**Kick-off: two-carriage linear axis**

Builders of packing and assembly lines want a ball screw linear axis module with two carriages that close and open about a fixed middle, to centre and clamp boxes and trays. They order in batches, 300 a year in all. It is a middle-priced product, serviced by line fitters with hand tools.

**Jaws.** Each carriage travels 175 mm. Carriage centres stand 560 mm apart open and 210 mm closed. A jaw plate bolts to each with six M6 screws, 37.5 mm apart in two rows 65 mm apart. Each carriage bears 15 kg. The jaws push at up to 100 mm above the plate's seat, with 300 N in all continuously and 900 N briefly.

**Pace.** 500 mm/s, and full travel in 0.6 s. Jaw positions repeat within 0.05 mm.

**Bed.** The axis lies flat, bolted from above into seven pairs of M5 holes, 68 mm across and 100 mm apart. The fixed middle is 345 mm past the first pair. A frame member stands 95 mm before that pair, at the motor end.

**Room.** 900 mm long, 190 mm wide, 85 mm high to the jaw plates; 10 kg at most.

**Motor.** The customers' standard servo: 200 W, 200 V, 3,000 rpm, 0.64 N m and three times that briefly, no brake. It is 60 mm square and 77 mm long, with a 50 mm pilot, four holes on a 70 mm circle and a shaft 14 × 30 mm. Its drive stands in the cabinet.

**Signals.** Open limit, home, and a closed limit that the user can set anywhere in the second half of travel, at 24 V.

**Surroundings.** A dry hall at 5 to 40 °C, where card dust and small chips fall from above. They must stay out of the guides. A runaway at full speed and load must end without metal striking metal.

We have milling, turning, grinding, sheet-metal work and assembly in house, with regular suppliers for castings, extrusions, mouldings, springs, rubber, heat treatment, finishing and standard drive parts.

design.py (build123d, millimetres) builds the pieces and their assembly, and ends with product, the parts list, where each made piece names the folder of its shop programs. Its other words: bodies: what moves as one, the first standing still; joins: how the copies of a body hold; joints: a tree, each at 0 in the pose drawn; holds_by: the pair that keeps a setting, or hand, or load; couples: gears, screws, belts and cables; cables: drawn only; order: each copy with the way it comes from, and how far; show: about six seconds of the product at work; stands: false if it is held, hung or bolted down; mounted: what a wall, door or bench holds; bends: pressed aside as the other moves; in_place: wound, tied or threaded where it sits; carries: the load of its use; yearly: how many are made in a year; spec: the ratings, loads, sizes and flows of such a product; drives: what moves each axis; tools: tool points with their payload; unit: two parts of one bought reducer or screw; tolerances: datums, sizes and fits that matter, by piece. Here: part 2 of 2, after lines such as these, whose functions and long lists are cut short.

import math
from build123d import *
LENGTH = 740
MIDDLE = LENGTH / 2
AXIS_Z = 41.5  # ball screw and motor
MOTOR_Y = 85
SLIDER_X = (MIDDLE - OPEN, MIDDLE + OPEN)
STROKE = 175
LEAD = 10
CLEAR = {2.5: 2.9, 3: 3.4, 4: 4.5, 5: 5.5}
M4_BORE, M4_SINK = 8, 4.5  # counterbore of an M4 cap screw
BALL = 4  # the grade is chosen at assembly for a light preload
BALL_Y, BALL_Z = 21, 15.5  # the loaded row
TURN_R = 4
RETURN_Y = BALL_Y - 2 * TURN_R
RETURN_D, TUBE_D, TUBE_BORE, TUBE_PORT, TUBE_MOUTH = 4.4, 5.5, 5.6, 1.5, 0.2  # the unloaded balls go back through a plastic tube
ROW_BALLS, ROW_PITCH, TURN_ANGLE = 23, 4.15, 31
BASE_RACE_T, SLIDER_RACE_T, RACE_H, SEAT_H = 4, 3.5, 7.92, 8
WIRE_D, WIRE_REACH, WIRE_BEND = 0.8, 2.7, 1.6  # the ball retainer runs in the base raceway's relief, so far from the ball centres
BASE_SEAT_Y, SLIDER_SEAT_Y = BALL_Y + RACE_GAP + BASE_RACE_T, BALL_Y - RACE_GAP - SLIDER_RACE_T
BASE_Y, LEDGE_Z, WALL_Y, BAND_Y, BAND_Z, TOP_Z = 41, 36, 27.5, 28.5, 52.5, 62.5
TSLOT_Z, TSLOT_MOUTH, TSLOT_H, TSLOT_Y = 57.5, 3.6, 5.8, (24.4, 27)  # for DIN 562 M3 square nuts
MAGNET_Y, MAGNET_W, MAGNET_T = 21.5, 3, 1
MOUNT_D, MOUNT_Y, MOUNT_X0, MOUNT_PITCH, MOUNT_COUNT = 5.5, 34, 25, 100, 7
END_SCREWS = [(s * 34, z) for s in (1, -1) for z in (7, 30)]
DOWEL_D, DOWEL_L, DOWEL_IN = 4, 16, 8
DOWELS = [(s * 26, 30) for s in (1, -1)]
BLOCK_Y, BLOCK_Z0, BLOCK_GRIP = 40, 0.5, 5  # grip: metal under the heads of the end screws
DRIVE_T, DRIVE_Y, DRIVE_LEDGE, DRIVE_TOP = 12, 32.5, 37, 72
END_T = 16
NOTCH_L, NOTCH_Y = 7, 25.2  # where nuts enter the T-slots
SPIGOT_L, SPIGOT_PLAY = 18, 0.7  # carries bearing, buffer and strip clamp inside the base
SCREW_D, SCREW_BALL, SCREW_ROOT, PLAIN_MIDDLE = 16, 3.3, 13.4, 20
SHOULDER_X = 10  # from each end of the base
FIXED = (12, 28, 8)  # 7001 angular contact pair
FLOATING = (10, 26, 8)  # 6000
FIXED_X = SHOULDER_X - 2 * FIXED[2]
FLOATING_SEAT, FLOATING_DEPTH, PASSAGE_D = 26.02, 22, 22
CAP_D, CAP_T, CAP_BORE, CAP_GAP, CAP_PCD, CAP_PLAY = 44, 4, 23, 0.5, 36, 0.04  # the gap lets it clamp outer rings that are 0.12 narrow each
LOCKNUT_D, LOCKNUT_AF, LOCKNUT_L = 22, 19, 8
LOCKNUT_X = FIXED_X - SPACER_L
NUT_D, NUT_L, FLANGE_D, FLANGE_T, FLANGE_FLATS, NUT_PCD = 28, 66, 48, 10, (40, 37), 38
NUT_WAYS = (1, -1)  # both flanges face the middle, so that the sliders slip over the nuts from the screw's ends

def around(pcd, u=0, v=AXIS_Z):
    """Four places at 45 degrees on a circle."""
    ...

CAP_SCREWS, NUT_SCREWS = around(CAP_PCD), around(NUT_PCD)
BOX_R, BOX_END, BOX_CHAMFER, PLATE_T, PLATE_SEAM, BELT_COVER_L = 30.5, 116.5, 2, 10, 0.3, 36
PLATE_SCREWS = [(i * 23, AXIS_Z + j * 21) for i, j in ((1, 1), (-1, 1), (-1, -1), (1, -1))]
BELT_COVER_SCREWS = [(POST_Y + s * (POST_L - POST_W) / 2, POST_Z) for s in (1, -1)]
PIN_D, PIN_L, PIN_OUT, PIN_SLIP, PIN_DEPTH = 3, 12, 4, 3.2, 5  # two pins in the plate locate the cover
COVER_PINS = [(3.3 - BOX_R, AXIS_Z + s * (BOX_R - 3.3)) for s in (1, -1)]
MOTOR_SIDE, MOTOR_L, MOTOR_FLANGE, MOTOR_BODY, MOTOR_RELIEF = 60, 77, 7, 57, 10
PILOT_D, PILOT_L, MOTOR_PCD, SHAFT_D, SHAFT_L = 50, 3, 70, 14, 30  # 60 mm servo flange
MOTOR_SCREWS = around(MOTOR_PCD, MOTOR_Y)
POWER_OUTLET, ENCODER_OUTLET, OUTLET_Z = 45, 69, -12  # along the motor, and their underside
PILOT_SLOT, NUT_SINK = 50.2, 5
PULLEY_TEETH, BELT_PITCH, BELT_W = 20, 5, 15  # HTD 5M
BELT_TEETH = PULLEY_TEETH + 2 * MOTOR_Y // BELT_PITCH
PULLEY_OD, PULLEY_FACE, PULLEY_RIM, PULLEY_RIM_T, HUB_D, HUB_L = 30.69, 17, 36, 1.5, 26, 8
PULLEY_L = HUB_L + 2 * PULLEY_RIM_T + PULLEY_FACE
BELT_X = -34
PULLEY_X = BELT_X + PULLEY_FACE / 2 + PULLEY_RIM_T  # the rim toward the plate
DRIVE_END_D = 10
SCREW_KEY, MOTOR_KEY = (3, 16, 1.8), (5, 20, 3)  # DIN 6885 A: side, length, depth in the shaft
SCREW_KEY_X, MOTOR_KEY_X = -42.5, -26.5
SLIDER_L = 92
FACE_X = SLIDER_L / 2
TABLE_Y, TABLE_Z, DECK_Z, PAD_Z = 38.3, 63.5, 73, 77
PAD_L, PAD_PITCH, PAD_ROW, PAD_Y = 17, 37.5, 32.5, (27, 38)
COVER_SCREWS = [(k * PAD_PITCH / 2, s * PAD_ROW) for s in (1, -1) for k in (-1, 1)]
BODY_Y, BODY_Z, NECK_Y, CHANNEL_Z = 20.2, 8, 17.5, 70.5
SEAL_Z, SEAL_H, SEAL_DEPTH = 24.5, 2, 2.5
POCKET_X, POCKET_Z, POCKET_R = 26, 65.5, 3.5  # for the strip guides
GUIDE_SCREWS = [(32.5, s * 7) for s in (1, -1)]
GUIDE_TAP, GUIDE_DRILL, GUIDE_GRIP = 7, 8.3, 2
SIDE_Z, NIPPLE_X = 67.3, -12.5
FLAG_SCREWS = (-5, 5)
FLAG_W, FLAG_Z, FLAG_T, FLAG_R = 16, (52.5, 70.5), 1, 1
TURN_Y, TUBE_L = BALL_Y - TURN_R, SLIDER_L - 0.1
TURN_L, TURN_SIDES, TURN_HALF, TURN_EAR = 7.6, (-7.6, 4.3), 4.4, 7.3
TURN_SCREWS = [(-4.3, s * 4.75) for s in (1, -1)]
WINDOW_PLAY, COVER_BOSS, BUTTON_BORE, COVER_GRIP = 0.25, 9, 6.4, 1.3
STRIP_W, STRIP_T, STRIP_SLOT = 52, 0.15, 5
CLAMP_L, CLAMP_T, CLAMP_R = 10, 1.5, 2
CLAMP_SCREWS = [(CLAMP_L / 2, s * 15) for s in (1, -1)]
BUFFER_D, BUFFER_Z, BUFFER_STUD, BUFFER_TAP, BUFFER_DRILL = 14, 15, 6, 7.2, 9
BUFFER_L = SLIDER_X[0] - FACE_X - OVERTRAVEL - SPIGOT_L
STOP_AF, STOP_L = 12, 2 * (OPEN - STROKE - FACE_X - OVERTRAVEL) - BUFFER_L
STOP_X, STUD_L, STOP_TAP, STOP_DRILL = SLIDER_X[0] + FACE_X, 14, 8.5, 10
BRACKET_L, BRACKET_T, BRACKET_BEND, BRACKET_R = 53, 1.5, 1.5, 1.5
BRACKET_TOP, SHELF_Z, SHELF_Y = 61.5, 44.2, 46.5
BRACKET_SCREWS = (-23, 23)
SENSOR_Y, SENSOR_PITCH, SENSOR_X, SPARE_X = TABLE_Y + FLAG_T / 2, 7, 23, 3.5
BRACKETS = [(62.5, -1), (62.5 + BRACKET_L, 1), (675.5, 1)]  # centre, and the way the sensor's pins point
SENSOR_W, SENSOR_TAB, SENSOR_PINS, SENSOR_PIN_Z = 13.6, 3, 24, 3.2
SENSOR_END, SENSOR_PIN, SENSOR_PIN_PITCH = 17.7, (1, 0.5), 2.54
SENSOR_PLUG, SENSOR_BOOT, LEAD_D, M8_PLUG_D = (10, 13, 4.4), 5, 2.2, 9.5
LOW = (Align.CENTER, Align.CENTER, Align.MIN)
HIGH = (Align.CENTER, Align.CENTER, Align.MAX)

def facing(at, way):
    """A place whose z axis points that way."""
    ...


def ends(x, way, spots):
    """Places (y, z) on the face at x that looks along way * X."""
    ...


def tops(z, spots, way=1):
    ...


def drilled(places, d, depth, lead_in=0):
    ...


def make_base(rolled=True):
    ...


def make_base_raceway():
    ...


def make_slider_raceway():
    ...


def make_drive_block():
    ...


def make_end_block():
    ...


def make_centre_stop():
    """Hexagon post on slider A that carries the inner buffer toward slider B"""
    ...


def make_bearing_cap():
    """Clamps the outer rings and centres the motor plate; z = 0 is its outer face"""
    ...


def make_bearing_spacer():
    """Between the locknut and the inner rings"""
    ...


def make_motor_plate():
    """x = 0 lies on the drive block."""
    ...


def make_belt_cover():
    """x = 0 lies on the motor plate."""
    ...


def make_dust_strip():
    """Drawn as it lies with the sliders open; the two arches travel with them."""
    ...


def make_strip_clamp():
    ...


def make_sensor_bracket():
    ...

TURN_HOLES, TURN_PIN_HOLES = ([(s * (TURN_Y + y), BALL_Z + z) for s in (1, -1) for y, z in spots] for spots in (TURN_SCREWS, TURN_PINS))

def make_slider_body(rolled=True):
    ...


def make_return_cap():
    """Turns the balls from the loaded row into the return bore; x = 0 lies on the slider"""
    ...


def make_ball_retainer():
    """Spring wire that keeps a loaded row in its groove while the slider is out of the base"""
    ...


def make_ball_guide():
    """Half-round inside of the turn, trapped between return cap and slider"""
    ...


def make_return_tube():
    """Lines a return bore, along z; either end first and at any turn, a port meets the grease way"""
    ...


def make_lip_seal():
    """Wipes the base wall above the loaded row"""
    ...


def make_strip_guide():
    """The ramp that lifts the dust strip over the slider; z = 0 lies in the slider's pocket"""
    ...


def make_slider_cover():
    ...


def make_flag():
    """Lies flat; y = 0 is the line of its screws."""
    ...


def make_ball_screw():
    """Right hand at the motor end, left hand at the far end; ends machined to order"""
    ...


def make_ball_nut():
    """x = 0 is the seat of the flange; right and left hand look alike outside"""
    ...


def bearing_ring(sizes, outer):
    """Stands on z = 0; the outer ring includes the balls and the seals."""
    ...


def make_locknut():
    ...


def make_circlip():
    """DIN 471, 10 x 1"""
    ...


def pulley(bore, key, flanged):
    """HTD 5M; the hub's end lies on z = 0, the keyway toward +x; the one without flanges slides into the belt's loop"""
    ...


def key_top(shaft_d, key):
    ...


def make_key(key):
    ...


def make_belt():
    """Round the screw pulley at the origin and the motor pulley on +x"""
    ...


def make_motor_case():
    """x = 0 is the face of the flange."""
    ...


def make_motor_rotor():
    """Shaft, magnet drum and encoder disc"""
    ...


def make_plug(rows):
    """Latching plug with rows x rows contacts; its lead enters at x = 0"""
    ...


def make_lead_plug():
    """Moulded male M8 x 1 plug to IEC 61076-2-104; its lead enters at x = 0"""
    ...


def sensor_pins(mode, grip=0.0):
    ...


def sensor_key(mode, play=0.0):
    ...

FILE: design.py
def make_sensor():
    """Close-mounting slot sensor; the origin lies between its screw holes, the pins point to +x."""
    with BuildPart() as sensor:
        with BuildSketch(Plane.XZ):
            Polygon((-3.5, 0), (SENSOR_END, 0), (SENSOR_END, 6.5), (10.3, 6.5), (10.3, 14.9), (9.7, 15.5), (3.6, 15.5), (3, 14.9), (3, SENSOR_TAB), (-3.5, SENSOR_TAB), align=None)
        extrude(amount=SENSOR_W / 2, both=True)
        with Locations((0, 0, 6.5)):
            Box(30, 5, 10, align=LOW, mode=Mode.SUBTRACT)
        with Locations((14, -2, 6.5)):  # window of the indicator lamp
            Box(2, 3.5, 0.4, align=HIGH, mode=Mode.SUBTRACT)
        drilled(tops(SENSOR_TAB, [(0, s * SENSOR_PITCH / 2) for s in (1, -1)]), CLEAR[3], SENSOR_TAB)
        sensor_pins(Mode.ADD)
        sensor_key(Mode.SUBTRACT, 0.2)
    return sensor.part


def make_sensor_plug():
    """Push-on plug of a sensor's lead, in the sensor's coordinates"""
    with BuildPart() as plug:
        with Locations((SENSOR_END, 0, SENSOR_PIN_Z)):
            Box(*SENSOR_PLUG, align=(Align.MIN, Align.CENTER, Align.CENTER))
        with Locations(*ends(SENSOR_END + SENSOR_PLUG[0], 1, [(0, SENSOR_PIN_Z)])):
            Cone(2, 1.6, SENSOR_BOOT, align=LOW)
        sensor_pins(Mode.SUBTRACT, 0.04)  # its contacts spring on the pins
        sensor_key(Mode.ADD)
    return plug.part


def make_magnet_strip():
    with BuildPart() as strip:
        Box(LENGTH - 1, MAGNET_W, MAGNET_T, align=LOW)
    return strip.part


def make_buffer():
    with BuildPart() as buffer:
        Cylinder(BUFFER_D / 2, BUFFER_L, align=LOW)
        fillet(buffer.edges().sort_by(Axis.Z)[-1], 1.5)
        Cylinder(2, BUFFER_STUD, align=HIGH)
    return buffer.part


def make_grease_nipple():
    with BuildPart() as nipple:
        with BuildSketch():
            RegularPolygon(2.75, 6, major_radius=False)
        extrude(amount=1.5)
        Cylinder(2, 4, align=HIGH)
        with Locations((0, 0, 1.5)):
            Cone(0.6, 2, 1.2, align=HIGH, mode=Mode.SUBTRACT)
        Hole(0.5)
    return nipple.part


def make_ball():
    with BuildPart() as ball:
        Sphere(BALL / 2)
    return ball.part


def make_dowel(d, length):
    with BuildPart() as pin:
        Cylinder(d / 2, length, align=LOW)
        chamfer(pin.edges().filter_by(GeomType.CIRCLE), 0.4)
    return pin.part


def make_screw(kind, d, length):
    """ISO 4762 cap, ISO 7380 button or ISO 4026 set screw; the shank points to -z"""
    head, high, key = {"cap": {2.5: (4.5, 2.5, 2), 3: (5.5, 3, 2.5), 4: (7, 4, 3), 5: (8.5, 5, 4)},
                       "button": {2.5: (4.7, 1.4, 1.5), 3: (5.7, 1.65, 2)}, "set": {3: (0, 0, 1.5), 4: (0, 0, 2), 6: (0, 0, 3)}}[kind][d]
    with BuildPart() as screw:
        with BuildSketch(Plane.XZ):
            with BuildLine():
                Polyline((0, high), (0, -length), (0.38 * d, -length), (d / 2, 0.12 * d - length), (d / 2, 0))
                if kind == "cap":
                    Polyline((d / 2, 0), (head / 2, 0), (head / 2, 0.9 * high), (0.45 * head, high), (0, high))
                elif kind == "button":
                    Polyline((d / 2, 0), (head / 2, 0), (head / 2, 0.15 * high))
                    RadiusArc((head / 2, 0.15 * high), (0.22 * head, high), -0.6 * head)
                    Line((0.22 * head, high), (0, high))
                else:
                    Line((d / 2, 0), (0, 0))
            make_face()
        revolve(axis=Axis.Z)
        with BuildSketch(Plane.XY.offset(high)):
            RegularPolygon(key / 2, 6, major_radius=False)
        extrude(amount=-0.55 * high if high else -0.4 * length, mode=Mode.SUBTRACT)
    return screw.part


def make_nut(d, across, high, sides):
    with BuildPart() as nut:
        with BuildSketch():
            RegularPolygon(across / 2, sides, major_radius=False, rotation=45 if sides == 4 else 0)
            Circle(d / 2, mode=Mode.SUBTRACT)
        extrude(amount=high)
    return nut.part


# ---------------------------------------------------------------- places
def placed(at, x_dir, z_dir):
    return Location(Plane(origin=at, x_dir=x_dir, z_dir=z_dir))


def on_sliders(places):
    return [Location((x, 0, 0)) * place for x in SLIDER_X for place in places]


SIDES = (1, -1)
CORNERS = [(way, side) for way in SIDES for side in SIDES]
TURNS = [placed((way * FACE_X, side * TURN_Y, BALL_Z), (way, 0, 0), (0, 0, way * side)) for way, side in CORNERS]
ROW = [(k - (ROW_BALLS - 1) / 2) * ROW_PITCH for k in range(ROW_BALLS)]
BALL_SAG = (RETURN_D - BALL) / 2  # unloaded balls lie against the wall of their way
BALLS = ([Location((x, side * BALL_Y, BALL_Z)) for side in SIDES for x in ROW] + [Location((x, side * RETURN_Y, BALL_Z - BALL_SAG)) for side in SIDES for x in ROW]
         + [turn * Rotation(0, 0, s * TURN_ANGLE) * Location((TURN_R + BALL_SAG, 0, 0)) for turn in TURNS for s in SIDES])
SCREW_PULLEY = placed((PULLEY_X - PULLEY_L, 0, AXIS_Z), (0, 0, 1), (1, 0, 0))
MOTOR_PULLEY = placed((PULLEY_X + HUB_L, MOTOR_Y, AXIS_Z), (0, 0, 1), (-1, 0, 0))
SET_L = 4
PULLEY_SCREWS = [at * facing((i * (r + SET_L), j * (r + SET_L), HUB_L / 2), (i, j, 0)) for at, d, key in ((SCREW_PULLEY, DRIVE_END_D, SCREW_KEY), (MOTOR_PULLEY, SHAFT_D, MOTOR_KEY))
                 for i, j, r in ((1, 0, key_top(d, key)), (0, 1, d / 2))]
SENSORS = [Location((x - way * SENSOR_X, -SENSOR_Y, SHELF_Z), (0, 0, 90 - 90 * way)) for x, way in BRACKETS]
BRACKET_SPOTS = [x + dx for x, _ in BRACKETS for dx in BRACKET_SCREWS]
PLATE_X, COVER_FACE_X = -DRIVE_T, -DRIVE_T - PLATE_T
PLUGS = [(100, 52, 0), (110, 67, 0)]
LEAD_PLUGS = [(730, 49, M8_PLUG_D / 2), (720, 60, M8_PLUG_D / 2), (210, 71, M8_PLUG_D / 2)]  # the closing limit's lead is long enough for the whole T-slot
NUTS = [Location((x + way * FACE_X, 0, AXIS_Z), (0, 0, 90 + 90 * way)) for x, way in zip(SLIDER_X, NUT_WAYS)]
FLAG_AT = Location((SLIDER_X[0], 0, 0))

if __name__ == "__main__":
    base_raceway, slider_raceway, magnet, buffer, ball = make_base_raceway(), make_slider_raceway(), make_magnet_strip(), make_buffer(), make_ball()
    slider, return_cap, ball_guide, lip_seal, strip_guide = make_slider_body(), make_return_cap(), make_ball_guide(), make_lip_seal(), make_strip_guide()
    slider_cover, nipple, clamp, bracket, sensor = make_slider_cover(), make_grease_nipple(), make_strip_clamp(), make_sensor_bracket(), make_sensor()
    fixed_inner, fixed_outer, m4_nut, slot_nut = bearing_ring(FIXED, False), bearing_ring(FIXED, True), make_nut(4, 7, 3.2, 6), make_nut(3, 5.5, 1.8, 4)
    m2_5x12, m3x10, m4x12, m4x16, m5x20 = (make_screw("cap", d, length) for d, length in ((2.5, 12), (3, 10), (4, 12), (4, 16), (5, 20)))
    button_m2_5x5, button_m3x5, button_m3x8 = (make_screw("button", d, length) for d, length in ((2.5, 5), (3, 5), (3, 8)))
    set_m3x3, set_m4x4, set_m6x4 = (make_screw("set", d, length) for d, length in ((3, 3), (4, SET_L), (6, 4)))
    return_tube, retainer, sensor_plug, lead_plug = make_return_tube(), make_ball_retainer(), make_sensor_plug(), make_lead_plug()
    dowel, cover_pin = make_dowel(DOWEL_D, DOWEL_L), make_dowel(PIN_D, PIN_L)
    assembly = Compound(children=[
        Location() * make_base(),  # Base-1
        *[placed((MIDDLE - way * MIDDLE / 2, s * BASE_SEAT_Y, BALL_Z), (1, 0, 0), (0, -s, 0)) * base_raceway for way, s in CORNERS],  # Base raceway
        *[Location((MIDDLE, s * MAGNET_Y, TOP_Z - MAGNET_T)) * magnet for s in SIDES],  # Magnet strip
        *[at * dowel for at in ends(DOWEL_IN, -1, DOWELS) + ends(LENGTH - DOWEL_IN, 1, DOWELS)],  # Dowel
        Location() * make_drive_block(),  # Drive block-1
        Location((LENGTH, 0, 0)) * make_end_block(),  # End block-1
        *[at * m4x16 for at in ends(-BLOCK_GRIP, -1, END_SCREWS) + ends(LENGTH + BLOCK_GRIP, 1, END_SCREWS)],  # Block screw
        Location((STOP_X, 0, BUFFER_Z)) * make_centre_stop(),  # Centre stop-1
        facing((STOP_X + STUD_L / 2, 0, BUFFER_Z), (1, 0, 0)) * make_screw("set", 4, STUD_L),  # Stop screw-1
        *[facing((x, 0, BUFFER_Z), (way, 0, 0)) * buffer for x, way in ((SPIGOT_L, 1), (STOP_X + STOP_L, 1), (LENGTH - SPIGOT_L, -1))],  # Buffer
        Location((0, 0, AXIS_Z)) * make_ball_screw(),  # Ball screw-1
        NUTS[0] * make_ball_nut(),  # Right-hand ball nut-1
        NUTS[1] * make_ball_nut(),  # Left-hand ball nut-1
        *[facing((FIXED_X + k * FIXED[2], 0, AXIS_Z), (1, 0, 0)) * fixed_inner for k in (0, 1)],  # Fixed bearing inner ring
        *[facing((FIXED_X + k * FIXED[2], 0, AXIS_Z), (1, 0, 0)) * fixed_outer for k in (0, 1)],  # Fixed bearing outer ring
        placed((-DRIVE_T - CAP_GAP - CAP_T, 0, AXIS_Z), (0, 1, 0), (1, 0, 0)) * make_bearing_cap(),  # Bearing cap-1
        *[at * m3x10 for at in ends(-DRIVE_T - CAP_GAP - CAP_T, -1, CAP_SCREWS)],  # Bearing cap screw
        facing((LOCKNUT_X, 0, AXIS_Z), (1, 0, 0)) * make_bearing_spacer(),  # Bearing spacer-1
        placed((LOCKNUT_X, 0, AXIS_Z), (0, 0, 1), (-1, 0, 0)) * make_locknut(),  # Locknut-1
        Location((LOCKNUT_X - LOCKNUT_L / 2, 0, AXIS_Z + FIXED[0] / 2 + 3)) * set_m3x3,  # Locknut set screw-1
        facing((LENGTH - SHOULDER_X, 0, AXIS_Z), (1, 0, 0)) * bearing_ring(FLOATING, False),  # Floating bearing inner ring-1
        facing((LENGTH - SHOULDER_X, 0, AXIS_Z), (1, 0, 0)) * bearing_ring(FLOATING, True),  # Floating bearing outer ring-1
        facing((LENGTH - SHOULDER_X + FLOATING[2], 0, AXIS_Z), (1, 0, 0)) * make_circlip(),  # Circlip-1
        *[at * slider for at in on_sliders([Location()])],  # Slider body
        *[at * slider_raceway for at in on_sliders([placed((0, s * SLIDER_SEAT_Y, BALL_Z), (1, 0, 0), (0, s, 0)) for s in SIDES])],  # Slider raceway
        *[at * return_tube for at in on_sliders([placed((0, s * RETURN_Y, BALL_Z), (0, 1, 0), (1, 0, 0)) for s in SIDES])],  # Return tube
        *[at * ball for at in on_sliders(BALLS)],  # Ball
        *[at * return_cap for at in on_sliders(TURNS)],  # Return cap
        *[at * ball_guide for at in on_sliders(TURNS)],  # Ball guide
        *[at * m2_5x12 for at in on_sliders([turn * spot for turn in TURNS for spot in ends(TURN_L, 1, TURN_SCREWS)])],  # Return cap screw
        *[at * retainer for at in on_sliders([Location((0, s * (BALL_Y + WIRE_REACH), BALL_Z), (0, 0, 90 - 90 * s)) for s in SIDES])],  # Ball retainer
        *[at * lip_seal for at in on_sliders([Location((0, s * (BODY_Y - SEAL_DEPTH), SEAL_Z), (0, 0, 90 - 90 * s)) for s in SIDES])],  # Lip seal
        *[nut * at * m5x20 for nut in NUTS for at in ends(-FLANGE_T, -1, around(NUT_PCD, 0, 0))],  # Flange screw
        *[at * nipple for at in on_sliders([placed((NIPPLE_X, -TABLE_Y, SIDE_Z), (0, 0, 1), (0, -1, 0))])],  # Grease nipple
        *[at * set_m6x4 for at in on_sliders(tops(BODY_Z + 0.2, [(NIPPLE_X, 0)], -1))],  # Grease plug
        *[at * strip_guide for at in on_sliders([Location((0, 0, POCKET_Z), (0, 0, 90 - 90 * s)) for s in SIDES])],  # Strip guide
        *[at * button_m3x8 for at in on_sliders(tops(POCKET_Z + GUIDE_GRIP, [(s * x, y) for s in SIDES for x, y in GUIDE_SCREWS]))],  # Strip guide screw
        *[at * slider_cover for at in on_sliders([Location()])],  # Slider cover
        *[at * button_m3x8 for at in on_sliders(tops(DECK_Z + COVER_GRIP, COVER_SCREWS))],  # Slider cover screw
        FLAG_AT * placed((0, -TABLE_Y, SIDE_Z), (1, 0, 0), (0, -1, 0)) * make_flag(),  # Flag-1
        *[FLAG_AT * facing((x, -TABLE_Y - FLAG_T, SIDE_Z), (0, -1, 0)) * button_m2_5x5 for x in FLAG_SCREWS],  # Flag screw
        Location((0, 0, TOP_Z)) * make_dust_strip(),  # Dust strip-1
        *[Location((x, 0, TOP_Z + STRIP_T)) * clamp for x in (CLAMP_L / 2, LENGTH - CLAMP_L / 2)],  # Strip clamp
        *[at * button_m3x8 for at in tops(TOP_Z + STRIP_T + CLAMP_T, CLAMP_SCREWS + [(LENGTH - x, y) for x, y in CLAMP_SCREWS])],  # Strip clamp screw
        *[Location((x, 0, 0)) * bracket for x, _ in BRACKETS],  # Sensor bracket
        *[placed((x, -TSLOT_Y[1], TSLOT_Z), (1, 0, 0), (0, 1, 0)) * slot_nut for x in BRACKET_SPOTS],  # Slot nut
        *[facing((x, -BAND_Y - BRACKET_T, TSLOT_Z), (0, -1, 0)) * button_m3x5 for x in BRACKET_SPOTS],  # Bracket screw
        *[at * sensor for at in SENSORS],  # Slot sensor
        *[at * Location((0, s * SENSOR_PITCH / 2, SENSOR_TAB)) * button_m3x5 for at in SENSORS for s in SIDES],  # Sensor screw
        *[at * sensor_plug for at in SENSORS],  # Sensor plug
        *[Location(at, (0, 0, 180)) * lead_plug for at in LEAD_PLUGS],  # Sensor lead plug
        Location((PLATE_X, 0, 0)) * make_motor_plate(),  # Motor plate-1
        *[at * cover_pin for at in ends(COVER_FACE_X - PIN_OUT, 1, COVER_PINS)],  # Cover pin
        *[at * m4x12 for at in ends(COVER_FACE_X + M4_SINK, -1, PLATE_SCREWS)],  # Plate screw
        Location((PLATE_X, MOTOR_Y, AXIS_Z)) * make_motor_case(),  # Servo motor case-1
        Location((PLATE_X, MOTOR_Y, AXIS_Z)) * make_motor_rotor(),  # Servo motor rotor-1
        *[at * m4x16 for at in ends(PLATE_X + MOTOR_FLANGE, 1, MOTOR_SCREWS)],  # Motor screw
        *[placed((COVER_FACE_X + NUT_SINK, y, z), (0, 1, 0), (-1, 0, 0)) * m4_nut for y, z in MOTOR_SCREWS],  # Motor nut
        Location(PLUGS[0]) * make_plug(2),  # Motor power plug-1
        Location(PLUGS[1]) * make_plug(3),  # Encoder plug-1
        Location((SCREW_KEY_X, 0, AXIS_Z + DRIVE_END_D / 2 - SCREW_KEY[2])) * make_key(SCREW_KEY),  # Screw key-1
        Location((MOTOR_KEY_X, MOTOR_Y, AXIS_Z + SHAFT_D / 2 - MOTOR_KEY[2])) * make_key(MOTOR_KEY),  # Motor key-1
        SCREW_PULLEY * pulley(DRIVE_END_D, SCREW_KEY, flanged=False),  # Screw pulley-1
        MOTOR_PULLEY * pulley(SHAFT_D, MOTOR_KEY, flanged=True),  # Motor pulley-1
        *[at * set_m4x4 for at in PULLEY_SCREWS],  # Pulley set screw
        placed((BELT_X, 0, AXIS_Z), (0, 1, 0), (1, 0, 0)) * make_belt(),  # Timing belt-1
        Location((COVER_FACE_X, 0, 0)) * make_belt_cover(),  # Belt cover-1
        *[at * m4x12 for at in ends(PLATE_X - M4_SINK, 1, BELT_COVER_SCREWS)],  # Belt cover screw
    ])


# ---------------------------------------------------------------- product
def copies(name, first, last=None):
    return [f"{name}-{k}" for k in range(first, (last or first) + 1)]


PER_SLIDER = {"Slider body": 1, "Slider raceway": 2, "Return tube": 2, "Ball": len(BALLS), "Return cap": 4, "Ball guide": 4, "Return cap screw": 8, "Ball retainer": 2, "Lip seal": 2,
              "Flange screw": 4, "Grease nipple": 1, "Grease plug": 1, "Strip guide": 2, "Strip guide screw": 4, "Slider cover": 1, "Slider cover screw": 4}


def of(n, name):
    """The copies of a piece on slider A (n = 0) or B (n = 1)."""
    return copies(name, n * PER_SLIDER[name] + 1, (n + 1) * PER_SLIDER[name])


def put(what, way, travel):
    return {"put": what if isinstance(what, list) else [what], "from": way, "travel": travel}


UP, BACK, FORTH, FRONT = [0, 0, 1], [-1, 0, 0], [1, 0, 0], [0, -1, 0]


def slider_groups(n):
    """Four filled return caps, then the slider that takes them."""
    balls, name = of(n, "Ball"), "AB"[n]
    loaded, returning, turning = balls[:2 * ROW_BALLS], balls[2 * ROW_BALLS:4 * ROW_BALLS], balls[4 * ROW_BALLS:]
    caps = [{"group": f"turn {name}{k + 1}", "steps": [{"put": [of(n, "Return cap")[k]]}, put(turning[2 * k:2 * k + 2], [-way, 0, 0], 10), put(of(n, "Ball guide")[k], [-way, 0, 0], 5)]}
            for k, (way, _) in enumerate(CORNERS)]
    steps = [{"put": of(n, "Slider body")}, put(of(n, "Slider raceway"), FORTH, SLIDER_L + 5), put(of(n, "Grease nipple"), FRONT, 10), put(of(n, "Grease plug"), [0, 0, -1], 10)]
    steps += [put(seal, [0, side, 0], 25) for seal, side in zip(of(n, "Lip seal"), SIDES)]
    steps += [put(f"@turn {name}{k}", FORTH, 15) for k in (1, 2)] + [put(of(n, "Return cap screw")[:4], FORTH, 20)]
    steps += [put(of(n, "Return tube"), BACK, SLIDER_L + 5)]
    steps += [put([row[k], row[k + ROW_BALLS]], BACK, SLIDER_L + 5) for row in (returning, loaded) for k in reversed(range(ROW_BALLS))]
    steps += [put(f"@turn {name}{k}", BACK, 15) for k in (3, 4)] + [put(of(n, "Return cap screw")[4:], BACK, 20)]
    steps += [{"put": [wire], "in_place": "opened"} for wire in of(n, "Ball retainer")]
    steps += [put(of(n, "Strip guide"), UP, 15), put(of(n, "Strip guide screw"), UP, 20)]
    if n == 0:
        steps += [put("Stop screw-1", FORTH, 15), put("Centre stop-1", FORTH, 15), put("Buffer-2", FORTH, 10)]
    return caps + [{"group": f"slider {name}", "steps": steps}]


def sensor_lead(k):
    """From the sensor's plug over its bracket, along the ledge inside the bolt heads, and down behind the end block to its own plug"""
    (x, way), (plug_x, plug_y, plug_z), r = BRACKETS[k], LEAD_PLUGS[k], LEAD_D / 2 + 0.05
    boot, edge, high = x + way * (SENSOR_END + SENSOR_PLUG[0] + SENSOR_BOOT - SENSOR_X), x + way * (BRACKET_L / 2 + 1), SHELF_Z + SENSOR_PIN_Z
    lane, top, over, behind = -WALL_Y - r, LEDGE_Z + r, -WALL_Y - 4 - 2 * r * k, LENGTH + END_T + 6
    on_bracket = [([boot, -SENSOR_Y, high], [way, 0, 0]), ([edge, -SENSOR_Y, high], [way, 0, 0])]
    on_ledge = ([([edge - 7.2, (lane - SENSOR_Y) / 2, (high + top) / 2], [0, 0.7, -0.7]), ([edge, lane, top], FORTH), ([LENGTH - 30, lane, top], FORTH)],
                [([edge + 25, lane, top + 2 * r], FORTH), ([LENGTH - 30, lane, top + 2 * r], FORTH)], [])[k]
    out = behind + 2 * r * k
    to_plug = [([LENGTH - 2, over, top], FORTH), ([behind - 8, over, top], FORTH), ([behind, over, top - 8], [0, 0, -1]), ([behind, over, 16], [0, 0, -1]),
               ([out, over + 15, r], [0, 1, 0]), ([out, plug_y - 12, r], [0, 1, 0]), ([out - 12, plug_y, r], BACK)]
    to_plug += [([plug_x + 25, plug_y, r], BACK)] * (plug_x + 50 < out - 12) + [([plug_x, plug_y, plug_z], BACK)]
    holder = "closing limit" if k == 2 else "frame"
    return {"d": LEAD_D, "finish": "light grey plastic", "through": [[holder, *point] for point in on_bracket] + [["frame", *point] for point in on_ledge + to_plug]}


def motor_lead(outlet, plug, high):
    """From an outlet on the motor's far side down and under the motor to its plug"""
    x, y = PLATE_X + outlet, MOTOR_Y + MOTOR_SIDE / 2 + 5.5
    points = [([x, y, AXIS_Z + OUTLET_Z], [0, 0, -1]), ([x, y - 26, 3.2], [0, -1, 0]), ([x + y - 26 - plug[1], plug[1], high], [1, 0, 0]), ([plug[0], plug[1], high], [1, 0, 0])]
    return {"d": 6, "finish": "dark grey rubber", "through": [["frame", at, way] for at, way in points]}


def seat_flanks(x, y):
    """Both flanks of both raceway seats set the height of the guide."""
    return [{"at": [x, side * y, BALL_Z + up * SEAT_H / 2], "place": 0.03} for side in SIDES for up in SIDES]


def made(folder, material, finish, **more):
    return {"folder": folder, "material": material, "finish": finish, **more}


def unit(name, material, finish, grams, *threads, **more):
    listed = [{"male": male, "d": d, "pitch": pitch, "from": a, "to": b} for male, d, pitch, a, b in threads]
    return {"bought": name, "material": material, "finish": finish, "grams": grams, **({"threads": listed} if listed else {}), **more}


def pulley_unit(bore, key, rims, grams):
    return unit(f"timing pulley HTD 5M, {PULLEY_TEETH} teeth, {BELT_W} mm belt, bore {bore}, keyway, {rims}", "aluminium 6061", "aluminium", grams,
                (False, 4, 0.7, [key_top(bore, key), 0, HUB_L / 2], [HUB_D / 2, 0, HUB_L / 2]), (False, 4, 0.7, [0, bore / 2, HUB_L / 2], [0, HUB_D / 2, HUB_L / 2]))


ANODISED, ACETAL, STAINLESS = "#eeeeea anodised aluminium", "white plastic", "#f0f0f0 stainless steel"
IN_VIEW = ("Block screw", "Motor screw", "Flag screw", "Bracket screw", "Sensor screw", "Slider cover screw", "Strip clamp screw", "Belt cover screw")
BALL_SCREW = "ball screw 16 x 10, right and left hand, C7, 10.8 kN, with two nuts to drawing: flanges inward, trimmed to 40 by 37; barrels 66 long with grease waist and hole"
SERVO = "AC servo motor 60 mm frame, 200 W, 200 V, 0.64 N m, 3000 rpm, with 17-bit encoder"
PAIR = "angular contact ball bearing 7001, 12 x 28 x 8, for pairs, sealed"
NUT_THREAD = (False, SCREW_D, LEAD, [1 - FLANGE_T, 0, 0], [NUT_L - 1, 0, 0])
HALF_PLAIN = PLAIN_MIDDLE / 2

product = {
    "name": "Twin-slider ball screw linear axis module, 82 wide, stroke 2 x 175",
    "yearly": 300,
    "pieces": {
        "Base": made("base", "aluminium 6063-T6", ANODISED, set=True),
        "Base raceway": made("base_raceway", "bearing steel 100Cr6", "bright steel"),
        "Drive block": made("drive_block", "aluminium 6061-T6", ANODISED),
        "End block": made("end_block", "aluminium 6061-T6", ANODISED),
        "Centre stop": made("centre_stop", "aluminium 6061-T6", "aluminium"),
        "Bearing cap": made("bearing_cap", "steel C45", "blackened steel"),
        "Bearing spacer": made("bearing_spacer", "steel C45", "blackened steel"),
        "Motor plate": made("motor_plate", "aluminium 6061-T6", ANODISED),
        "Belt cover": made("belt_cover", "aluminium 6061-T6", ANODISED),
        "Slider body": made("slider_body", "aluminium 6063-T6", ANODISED, set=True),
        "Slider raceway": made("slider_raceway", "bearing steel 100Cr6", "bright steel"),
        "Return cap": made("return_cap", "acetal (POM)", "black plastic"),
        "Ball guide": made("ball_guide", "acetal (POM)", "black plastic"),
        "Return tube": made("return_tube", "acetal (POM)", ACETAL),
        "Ball retainer": made("ball_retainer", "spring steel", "bright steel", flexible=True),
        "Lip seal": made("lip_seal", "rubber NBR", "black rubber"),
        "Strip guide": made("strip_guide", "acetal (POM)", ACETAL),
        "Slider cover": made("slider_cover", "acetal (POM)", ACETAL),
        "Flag": made("flag", "stainless steel 304", STAINLESS),
        "Dust strip": made("dust_strip", "stainless spring steel 301", STAINLESS, flexible=True),
        "Strip clamp": made("strip_clamp", "stainless steel 304", STAINLESS),
        "Sensor bracket": made("sensor_bracket", "stainless steel 304", STAINLESS),
        "Ball screw": unit(BALL_SCREW, "bearing steel", "bright steel", 1100, (True, SCREW_D, LEAD, [SHOULDER_X, 0, 0], [MIDDLE - HALF_PLAIN, 0, 0]),
                           (True, SCREW_D, LEAD, [MIDDLE + HALF_PLAIN, 0, 0], [LENGTH - SHOULDER_X, 0, 0]), (True, FIXED[0], 1, [PULLEY_X, 0, 0], [LOCKNUT_X + 2, 0, 0])),
        "Right-hand ball nut": unit(BALL_SCREW, "bearing steel", "grey steel", 275, NUT_THREAD),
        "Left-hand ball nut": unit(BALL_SCREW, "bearing steel", "grey steel", 275, NUT_THREAD),
        "Fixed bearing inner ring": unit(PAIR, "bearing steel", "bright steel", 7),
        "Fixed bearing outer ring": unit(PAIR, "bearing steel", "bright steel", 15),
        "Floating bearing inner ring": {"bought": "BEARING 6000"},
        "Floating bearing outer ring": {"bought": "BEARING 6000"},
        "Circlip": unit("shaft circlip DIN 471 10 x 1, groove 9.6 x 1.1", "spring steel", "blackened spring steel", 0.43),
        "Locknut": unit("bearing locknut M12 x 1, 19 across flats, for a set screw", "steel C45", "blackened steel", 14,
                        (False, FIXED[0], 1, [0, 0, 0], [0, 0, LOCKNUT_L]), (False, 3, 0.5, [FIXED[0] / 2, 0, LOCKNUT_L / 2], [LOCKNUT_AF / 2, 0, LOCKNUT_L / 2])),
        "Servo motor case": unit(SERVO, "aluminium", "off-white paint", 660),
        "Servo motor rotor": unit(SERVO, "steel", "bright steel", 200),
        "Motor power plug": unit("motor lead plug, 4 pins, keyed, 300 V 9 A", "PA66", "white plastic", 4),
        "Encoder plug": unit("encoder lead plug, 9 pins, keyed", "PA66", "white plastic", 7),
        "Screw pulley": pulley_unit(DRIVE_END_D, SCREW_KEY, "no flanges", 40),
        "Motor pulley": pulley_unit(SHAFT_D, MOTOR_KEY, "two flanges", 36),
        "Timing belt": unit(f"timing belt HTD 5M, 5 mm pitch, {BELT_W} wide, endless, {BELT_TEETH * BELT_PITCH} long, {BELT_TEETH} teeth", "rubber", "black rubber", 14, flexible=True),
        "Screw key": unit("parallel key DIN6885 A 3 x 3 x 16, steel C45", "steel C45", "bright steel", 1.1),
        "Motor key": unit("parallel key DIN6885 A 5 x 5 x 20, steel C45", "steel C45", "bright steel", 3.7),
        "Slot sensor": unit("slot photo sensor, 5 mm slot, close mounting, 5 to 24 V, 12 mA, NPN 100 mA", "PBT", "off-white plastic", 3),
        "Sensor plug": unit("push-on plug for a slot sensor, 4 contacts at 2.54, keyed, with moulded lead 3 x 0.14 mm2", "PA66", "off-white plastic", 1),
        "Sensor lead plug": unit("moulded cable plug M8 A, 3 pins, keyed, 60 V, 3 A", "TPU", "dark grey plastic", 6),
        "Magnet strip": unit(f"flexible magnet strip {MAGNET_W} x {MAGNET_T}, bonded ferrite, cut to length", "bonded ferrite", "dark brown plastic", 8),
        "Buffer": unit(f"urethane buffer {BUFFER_D} x {BUFFER_L:g}, 90 Shore A, on a steel plate with M4 stud", "rubber", "#c89030 rubber", 6, (True, 4, 0.7, [0, 0, 0], [0, 0, -BUFFER_STUD])),
        "Grease nipple": unit("flush grease nipple M4, funnel type", "brass", "nickel", 0.6, (True, 4, 0.7, [0, 0, 0], [0, 0, -4])),

        "Slot nut": unit("square nut DIN 562 M3", "steel", "zinc steel", 0.3, (False, 3, 0.5, [0, 0, 0], [0, 0, 1.8])),
        **{name: {"bought": size, **({"finish": "zinc steel"} if name in IN_VIEW else {})} for size, names in {
            "BALL 4": ["Ball"], "ISO2338 4x16": ["Dowel"], "ISO2338 3x12": ["Cover pin"], "ISO4032 M4": ["Motor nut"], "ISO4762 M2.5x12": ["Return cap screw"], "ISO4762 M3x10": ["Bearing cap screw"],
            "ISO4762 M4x12": ["Plate screw", "Belt cover screw"], "ISO4762 M4x16": ["Block screw", "Motor screw"], "ISO4762 M5x20": ["Flange screw"],
            "ISO7380 M2.5x5": ["Flag screw"], "ISO7380 M3x5": ["Bracket screw", "Sensor screw"], "ISO7380 M3x8": ["Strip guide screw", "Slider cover screw", "Strip clamp screw"],
            "ISO4026 M3x3": ["Locknut set screw"], "ISO4026 M4x4": ["Pulley set screw"], "ISO4026 M4x14": ["Stop screw"], "ISO4026 M6x4": ["Grease plug"]}.items() for name in names},
    },
    "bodies": {
        "frame": ["Base-1"],
        "slider A": ["Right-hand ball nut-1", "Flag-1", *copies("Flag screw", 1, 2), "Stop screw-1", "Centre stop-1", "Buffer-2", *[c for name in PER_SLIDER for c in of(0, name)]],
        "slider B": ["Left-hand ball nut-1", *[c for name in PER_SLIDER for c in of(1, name)]],
        "screw": ["Ball screw-1", *copies("Fixed bearing inner ring", 1, 2), "Floating bearing inner ring-1", "Circlip-1", "Bearing spacer-1", "Locknut-1", "Locknut set screw-1",
                  "Screw key-1", "Screw pulley-1", *copies("Pulley set screw", 1, 2)],
        "rotor": ["Servo motor rotor-1", "Motor key-1", "Motor pulley-1", *copies("Pulley set screw", 3, 4)],
        "closing limit": ["Sensor bracket-3", "Slot sensor-3", "Sensor plug-3", *[c for name in ("Slot nut", "Bracket screw", "Sensor screw") for c in copies(name, 5, 6)]],
    },
    # Set screws, grease plugs, buffers, the bearing cap's screws and every screw on a slider go in with medium thread lock.
    "joins": [
        *[[c, "Base-1", "stake"] for c in copies("Base raceway", 1, 4)],
        *[[c, of(n, "Slider body")[0], "stake"] for n in (0, 1) for c in of(n, "Slider raceway")],
        *[[c, "Base-1", "glue"] for c in copies("Magnet strip", 1, 2)],
        *[[c, of(n, "Slider body")[0], "glue"] for n in (0, 1) for c in of(n, "Lip seal")],
        # the pins are m6 in H7 holes, a light drive fit, and are drawn at the holes' size
        *[[c, "Base-1", "press"] for c in copies("Dowel", 1, 4)],
        *[[c, "Motor plate-1", "press"] for c in copies("Cover pin", 1, 2)],
        *[[f"Sensor plug-{k}", f"Slot sensor-{k}", "press"] for k in (1, 2, 3)],
    ],
    "joints": [
        {"name": "slider A", "type": "slide", "on": "frame", "moves": "slider A", "at": [SLIDER_X[0], 0, AXIS_Z], "axis": FORTH, "range": [0, STROKE]},
        {"name": "screw", "type": "hinge", "on": "frame", "moves": "screw", "at": [0, 0, AXIS_Z], "axis": FORTH},
        {"name": "slider B", "type": "slide", "on": "frame", "moves": "slider B", "at": [SLIDER_X[1], 0, AXIS_Z], "axis": BACK, "range": [0, STROKE]},
        {"name": "motor", "type": "hinge", "on": "frame", "moves": "rotor", "at": [PLATE_X, MOTOR_Y, AXIS_Z], "axis": FORTH},
        {"name": "closing limit", "type": "slide", "on": "frame", "moves": "closing limit", "at": [BRACKETS[2][0], -BAND_Y, TSLOT_Z], "axis": BACK,
         "range": [BRACKET_SPOTS[-1] + 2.75 - LENGTH - NOTCH_L, BRACKETS[2][0] - BRACKETS[1][0] - BRACKET_L], "holds_by": ["Slot nut-5", "Base-1"]},
    ],
    "couples": [
        {"follows": "screw", "drive": "slider A", "ratio": -360 / LEAD, "between": ["Ball screw-1", "Right-hand ball nut-1"], "unit": True},
        {"follows": "slider B", "drive": "screw", "ratio": -LEAD / 360, "between": ["Left-hand ball nut-1", "Ball screw-1"], "unit": True, "left": True},
        {"follows": "motor", "drive": "screw", "between": ["Motor pulley-1", "Screw pulley-1"], "belt": "Timing belt-1"},
    ],
    # 0.64 N m (1.92 peak) through the 1:1 belt (0.95) and the 10 mm lead (0.9); both sliders share this force.
    # Full payload at 3 m/s2 takes 200 N, rotor and screw included. With no brake, a clamping force holds only under power.
    "drives": [{"joint": "slider A", "by": ["Servo motor case-1", "Servo motor rotor-1"], "rated": 340, "peak": 1020, "speed": 500, "brake": False}],
    "tools": [{"on": of(n, "Slider body")[0], "at": [x, 0, PAD_Z], "payload_kg": 15} for n, x in enumerate(SLIDER_X)],
    # The strip is flat, and bends elastically (410 MPa) into two arches that travel with the sliders, touching only guides and covers.
    "bends": [["Dust strip-1", c] for n in (0, 1) for name in ("Strip guide", "Strip guide screw", "Slider cover", "Slider body") for c in of(n, name)],
    # Supply: the servo drive, the fuses and the stop button stand in the machine's cabinet; the button opens the drive's safe torque off input.
    #   200 V, three phases and earth from the drive, 1.5 A rated, 4.5 A peak: power plug, 4 x 0.75 mm2 lead, motor windings; the earth core ends on the motor's case.
    #   5 V, 0.1 A from the drive: encoder plug, screened lead with one data pair, encoder in the motor's rear cap.
    #   24 V, 12 mA for each slot sensor from the controller: M8 plug (1 supply, 3 0 V, 4 output), three-core lead, push-on plug, which bridges supply and mode.
    #   Sensor 1 is the drive's opening limit, 2 its home and 3 its closing limit, all cut by slider A's flag; light-on, so a broken lead reads as tripped.
    #   The leads lie free on the ledge, so that every bracket slides in the T-slot and uncovers the mounting holes.
    "cables": [motor_lead(POWER_OUTLET, PLUGS[0], 4.9), motor_lead(ENCODER_OUTLET, PLUGS[1], 7), *[sensor_lead(k) for k in range(len(BRACKETS))]],
    "order": [
        {"put": ["Base-1"]}, put(copies("Base raceway", 1, 2), BACK, MIDDLE + 5), put(copies("Base raceway", 3, 4), FORTH, MIDDLE + 5),
        put(copies("Magnet strip", 1, 2), UP, 10),
        *[put(c, FORTH, LENGTH + 5 - x) for c, x in zip(copies("Slot nut", 1, 6), BRACKET_SPOTS)],
        *[put(c, FRONT, 20) for c in copies("Sensor bracket", 1, 3)], put(copies("Bracket screw", 1, 6), FRONT, 20),
        *[put(c, FRONT, 20) for c in copies("Slot sensor", 1, 3)], put(copies("Sensor screw", 1, 6), UP, 20),
        *slider_groups(0), *slider_groups(1),
        # both nuts stay on the screw as delivered, equally far from its middle
        {"group": "screw with sliders", "steps": [{"put": ["Ball screw-1", "Right-hand ball nut-1", "Left-hand ball nut-1"]},
                                                  put("@slider A", BACK, 310), put(of(0, "Flange screw"), FORTH, 25), put("@slider B", FORTH, 160), put(of(1, "Flange screw"), BACK, 25),
                                                  put(["Floating bearing inner ring-1", "Floating bearing outer ring-1"], FORTH, 15), {"put": ["Circlip-1"], "in_place": "opened"}]},
        put("@screw with sliders", FORTH, 800),
        {"group": "drive block", "steps": [{"put": ["Drive block-1"]}, put("Buffer-1", FORTH, 10)]},
        put("@drive block", BACK, 100), put(copies("Block screw", 1, 4), BACK, 25),
        *[put([f"Fixed bearing inner ring-{k}", f"Fixed bearing outer ring-{k}"], BACK, 70) for k in (2, 1)],
        put("Bearing cap-1", BACK, 50), put(copies("Bearing cap screw", 1, 4), BACK, 15), put("Bearing spacer-1", BACK, 50), put("Locknut-1", BACK, 40), put("Locknut set screw-1", UP, 25),
        {"group": "end block", "steps": [{"put": ["End block-1"]}, put("Buffer-3", BACK, 10)]},
        put("@end block", FORTH, 50), put(copies("Block screw", 5, 8), FORTH, 30),
        # With the sliders open, each nut sets the block beside it in line (0.25 of float each way). The block screws are then tightened,
        # the stroke is tried for even torque, and the dowel holes are drilled on into the base and reamed through both pieces.
        put(copies("Dowel", 1, 2), BACK, 25), put(copies("Dowel", 3, 4), FORTH, 30),
        put("Dust strip-1", UP, 20), put(copies("Strip clamp", 1, 2), UP, 15), put(copies("Strip clamp screw", 1, 4), UP, 20),
        put(copies("Slider cover", 1, 2), UP, 20), put(copies("Slider cover screw", 1, 8), UP, 15),
        {"put": ["Flag-1"], "path": [[0, -1.6, 0], [0, 0, 30]]}, put(copies("Flag screw", 1, 2), FRONT, 10),
        *[{"put": [c], "path": [[8 * way, 0, 0], [0, -20, 0]]} for c, (_, way) in zip(copies("Sensor plug", 1, 3), BRACKETS)],
        {"group": "motor plate", "steps": [{"put": ["Motor plate-1"]}, put(copies("Cover pin", 1, 2), BACK, 15)]},
        put("@motor plate", BACK, 45), put(copies("Plate screw", 1, 4), BACK, 20),
        {"group": "motor", "steps": [{"put": ["Servo motor case-1", "Servo motor rotor-1"]}, put("Motor key-1", UP, 10), put("Motor pulley-1", BACK, 30),
                                     put("Pulley set screw-3", UP, 10), put("Pulley set screw-4", [0, 1, 0], 10)]},
        put("@motor", FORTH, 40), put(copies("Motor nut", 1, 4), BACK, 10), put(copies("Motor screw", 1, 4), FORTH, 20),
        put(["Motor power plug-1", "Encoder plug-1", *copies("Sensor lead plug", 1, 3)], [0, 1, 0], 10),
        put("Screw key-1", UP, 10),
        {"put": ["Timing belt-1"], "in_place": "wound"},
        # The screw pulley slides into the belt's loop, teeth first; the motor is then drawn out to tension the belt, and its screws are tightened.
        put("Screw pulley-1", BACK, 35), put("Pulley set screw-1", UP, 10), put("Pulley set screw-2", FRONT, 10),
        put("Belt cover-1", BACK, 40), put(copies("Belt cover screw", 1, 2), FORTH, 20),
    ],
    "show": [{"move": {"slider A": STROKE}, "seconds": 2}, {"move": {"slider A": 70}, "seconds": 1.2}, {"move": {"slider A": 130}, "seconds": 1}, {"move": {"slider A": 0}, "seconds": 1.8}],
    "carries": [{"on": of(n, "Slider body"), "newtons": 150} for n in (0, 1)],
    "tolerances": {
        "Base": {"general": "ISO 2768-mK", "datums": [[MIDDLE + 5, 0, 0], [MIDDLE, BASE_SEAT_Y, BALL_Z], [0, 0, 3]],
                 "features": [{"at": [MIDDLE, -BASE_SEAT_Y, BALL_Z], "place": 0.03}, *seat_flanks(MIDDLE, BASE_SEAT_Y - 1),
                              *[{"at": [x, y, z], "size": "H7"} for x in (3, LENGTH - 3) for y, z in DOWELS]]},
        "Slider body": {"general": "ISO 2768-mK", "datums": [[PAD_L / 3, PAD_ROW, PAD_Z], [0, SLIDER_SEAT_Y, BALL_Z], [-FACE_X, 0, BODY_Z + 1]],
                        "features": [{"at": [0, -SLIDER_SEAT_Y, BALL_Z], "place": 0.02}, *seat_flanks(0, SLIDER_SEAT_Y + 1), {"at": [0, 0, AXIS_Z], "d": NUT_D, "size": "H7", "position": 0.05},
                                     *[{"at": [way * (FACE_X - 1), y, z], "size": "H8", "position": 0.05} for way in SIDES for y, z in TURN_PIN_HOLES]]},
        **{name: {"general": "ISO 2768-mK", "datums": [[0, 0, 0], [0, RACE_H / 2, 1]], "features": [{"at": [0, -RACE_H / 2, 1], "place": 0.01}, {"at": [0, 2.3, thickness], "place": 0.01}]}
           for name, thickness in (("Base raceway", BASE_RACE_T), ("Slider raceway", SLIDER_RACE_T))},
        "Drive block": {"general": "ISO 2768-mK", "datums": [[0, MOUNT_Y, BALL_Z], *[[-3, y, z] for y, z in DOWELS]],
                        "features": [{"at": [0, 0, AXIS_Z], "d": FIXED[1], "size": "H7", "position": 0.05, "ra": 0.8}]},
        "End block": {"general": "ISO 2768-mK", "datums": [[0, MOUNT_Y, BALL_Z], *[[3, y, z] for y, z in DOWELS]],
                      "features": [{"at": [-SHOULDER_X, 0, AXIS_Z], "d": FLOATING_SEAT, "size": "H7", "position": 0.05, "ra": 0.8}]},
        "together": [["Base", "Drive block"], ["Base", "End block"]],
    },
    "stands": False,
    "mounted": ["Base-1"],
    "spec": {"size": [814, 172, PAD_Z], "grams": 8300, "volts": 200, "watts": 200, "rpm": 3000},
}
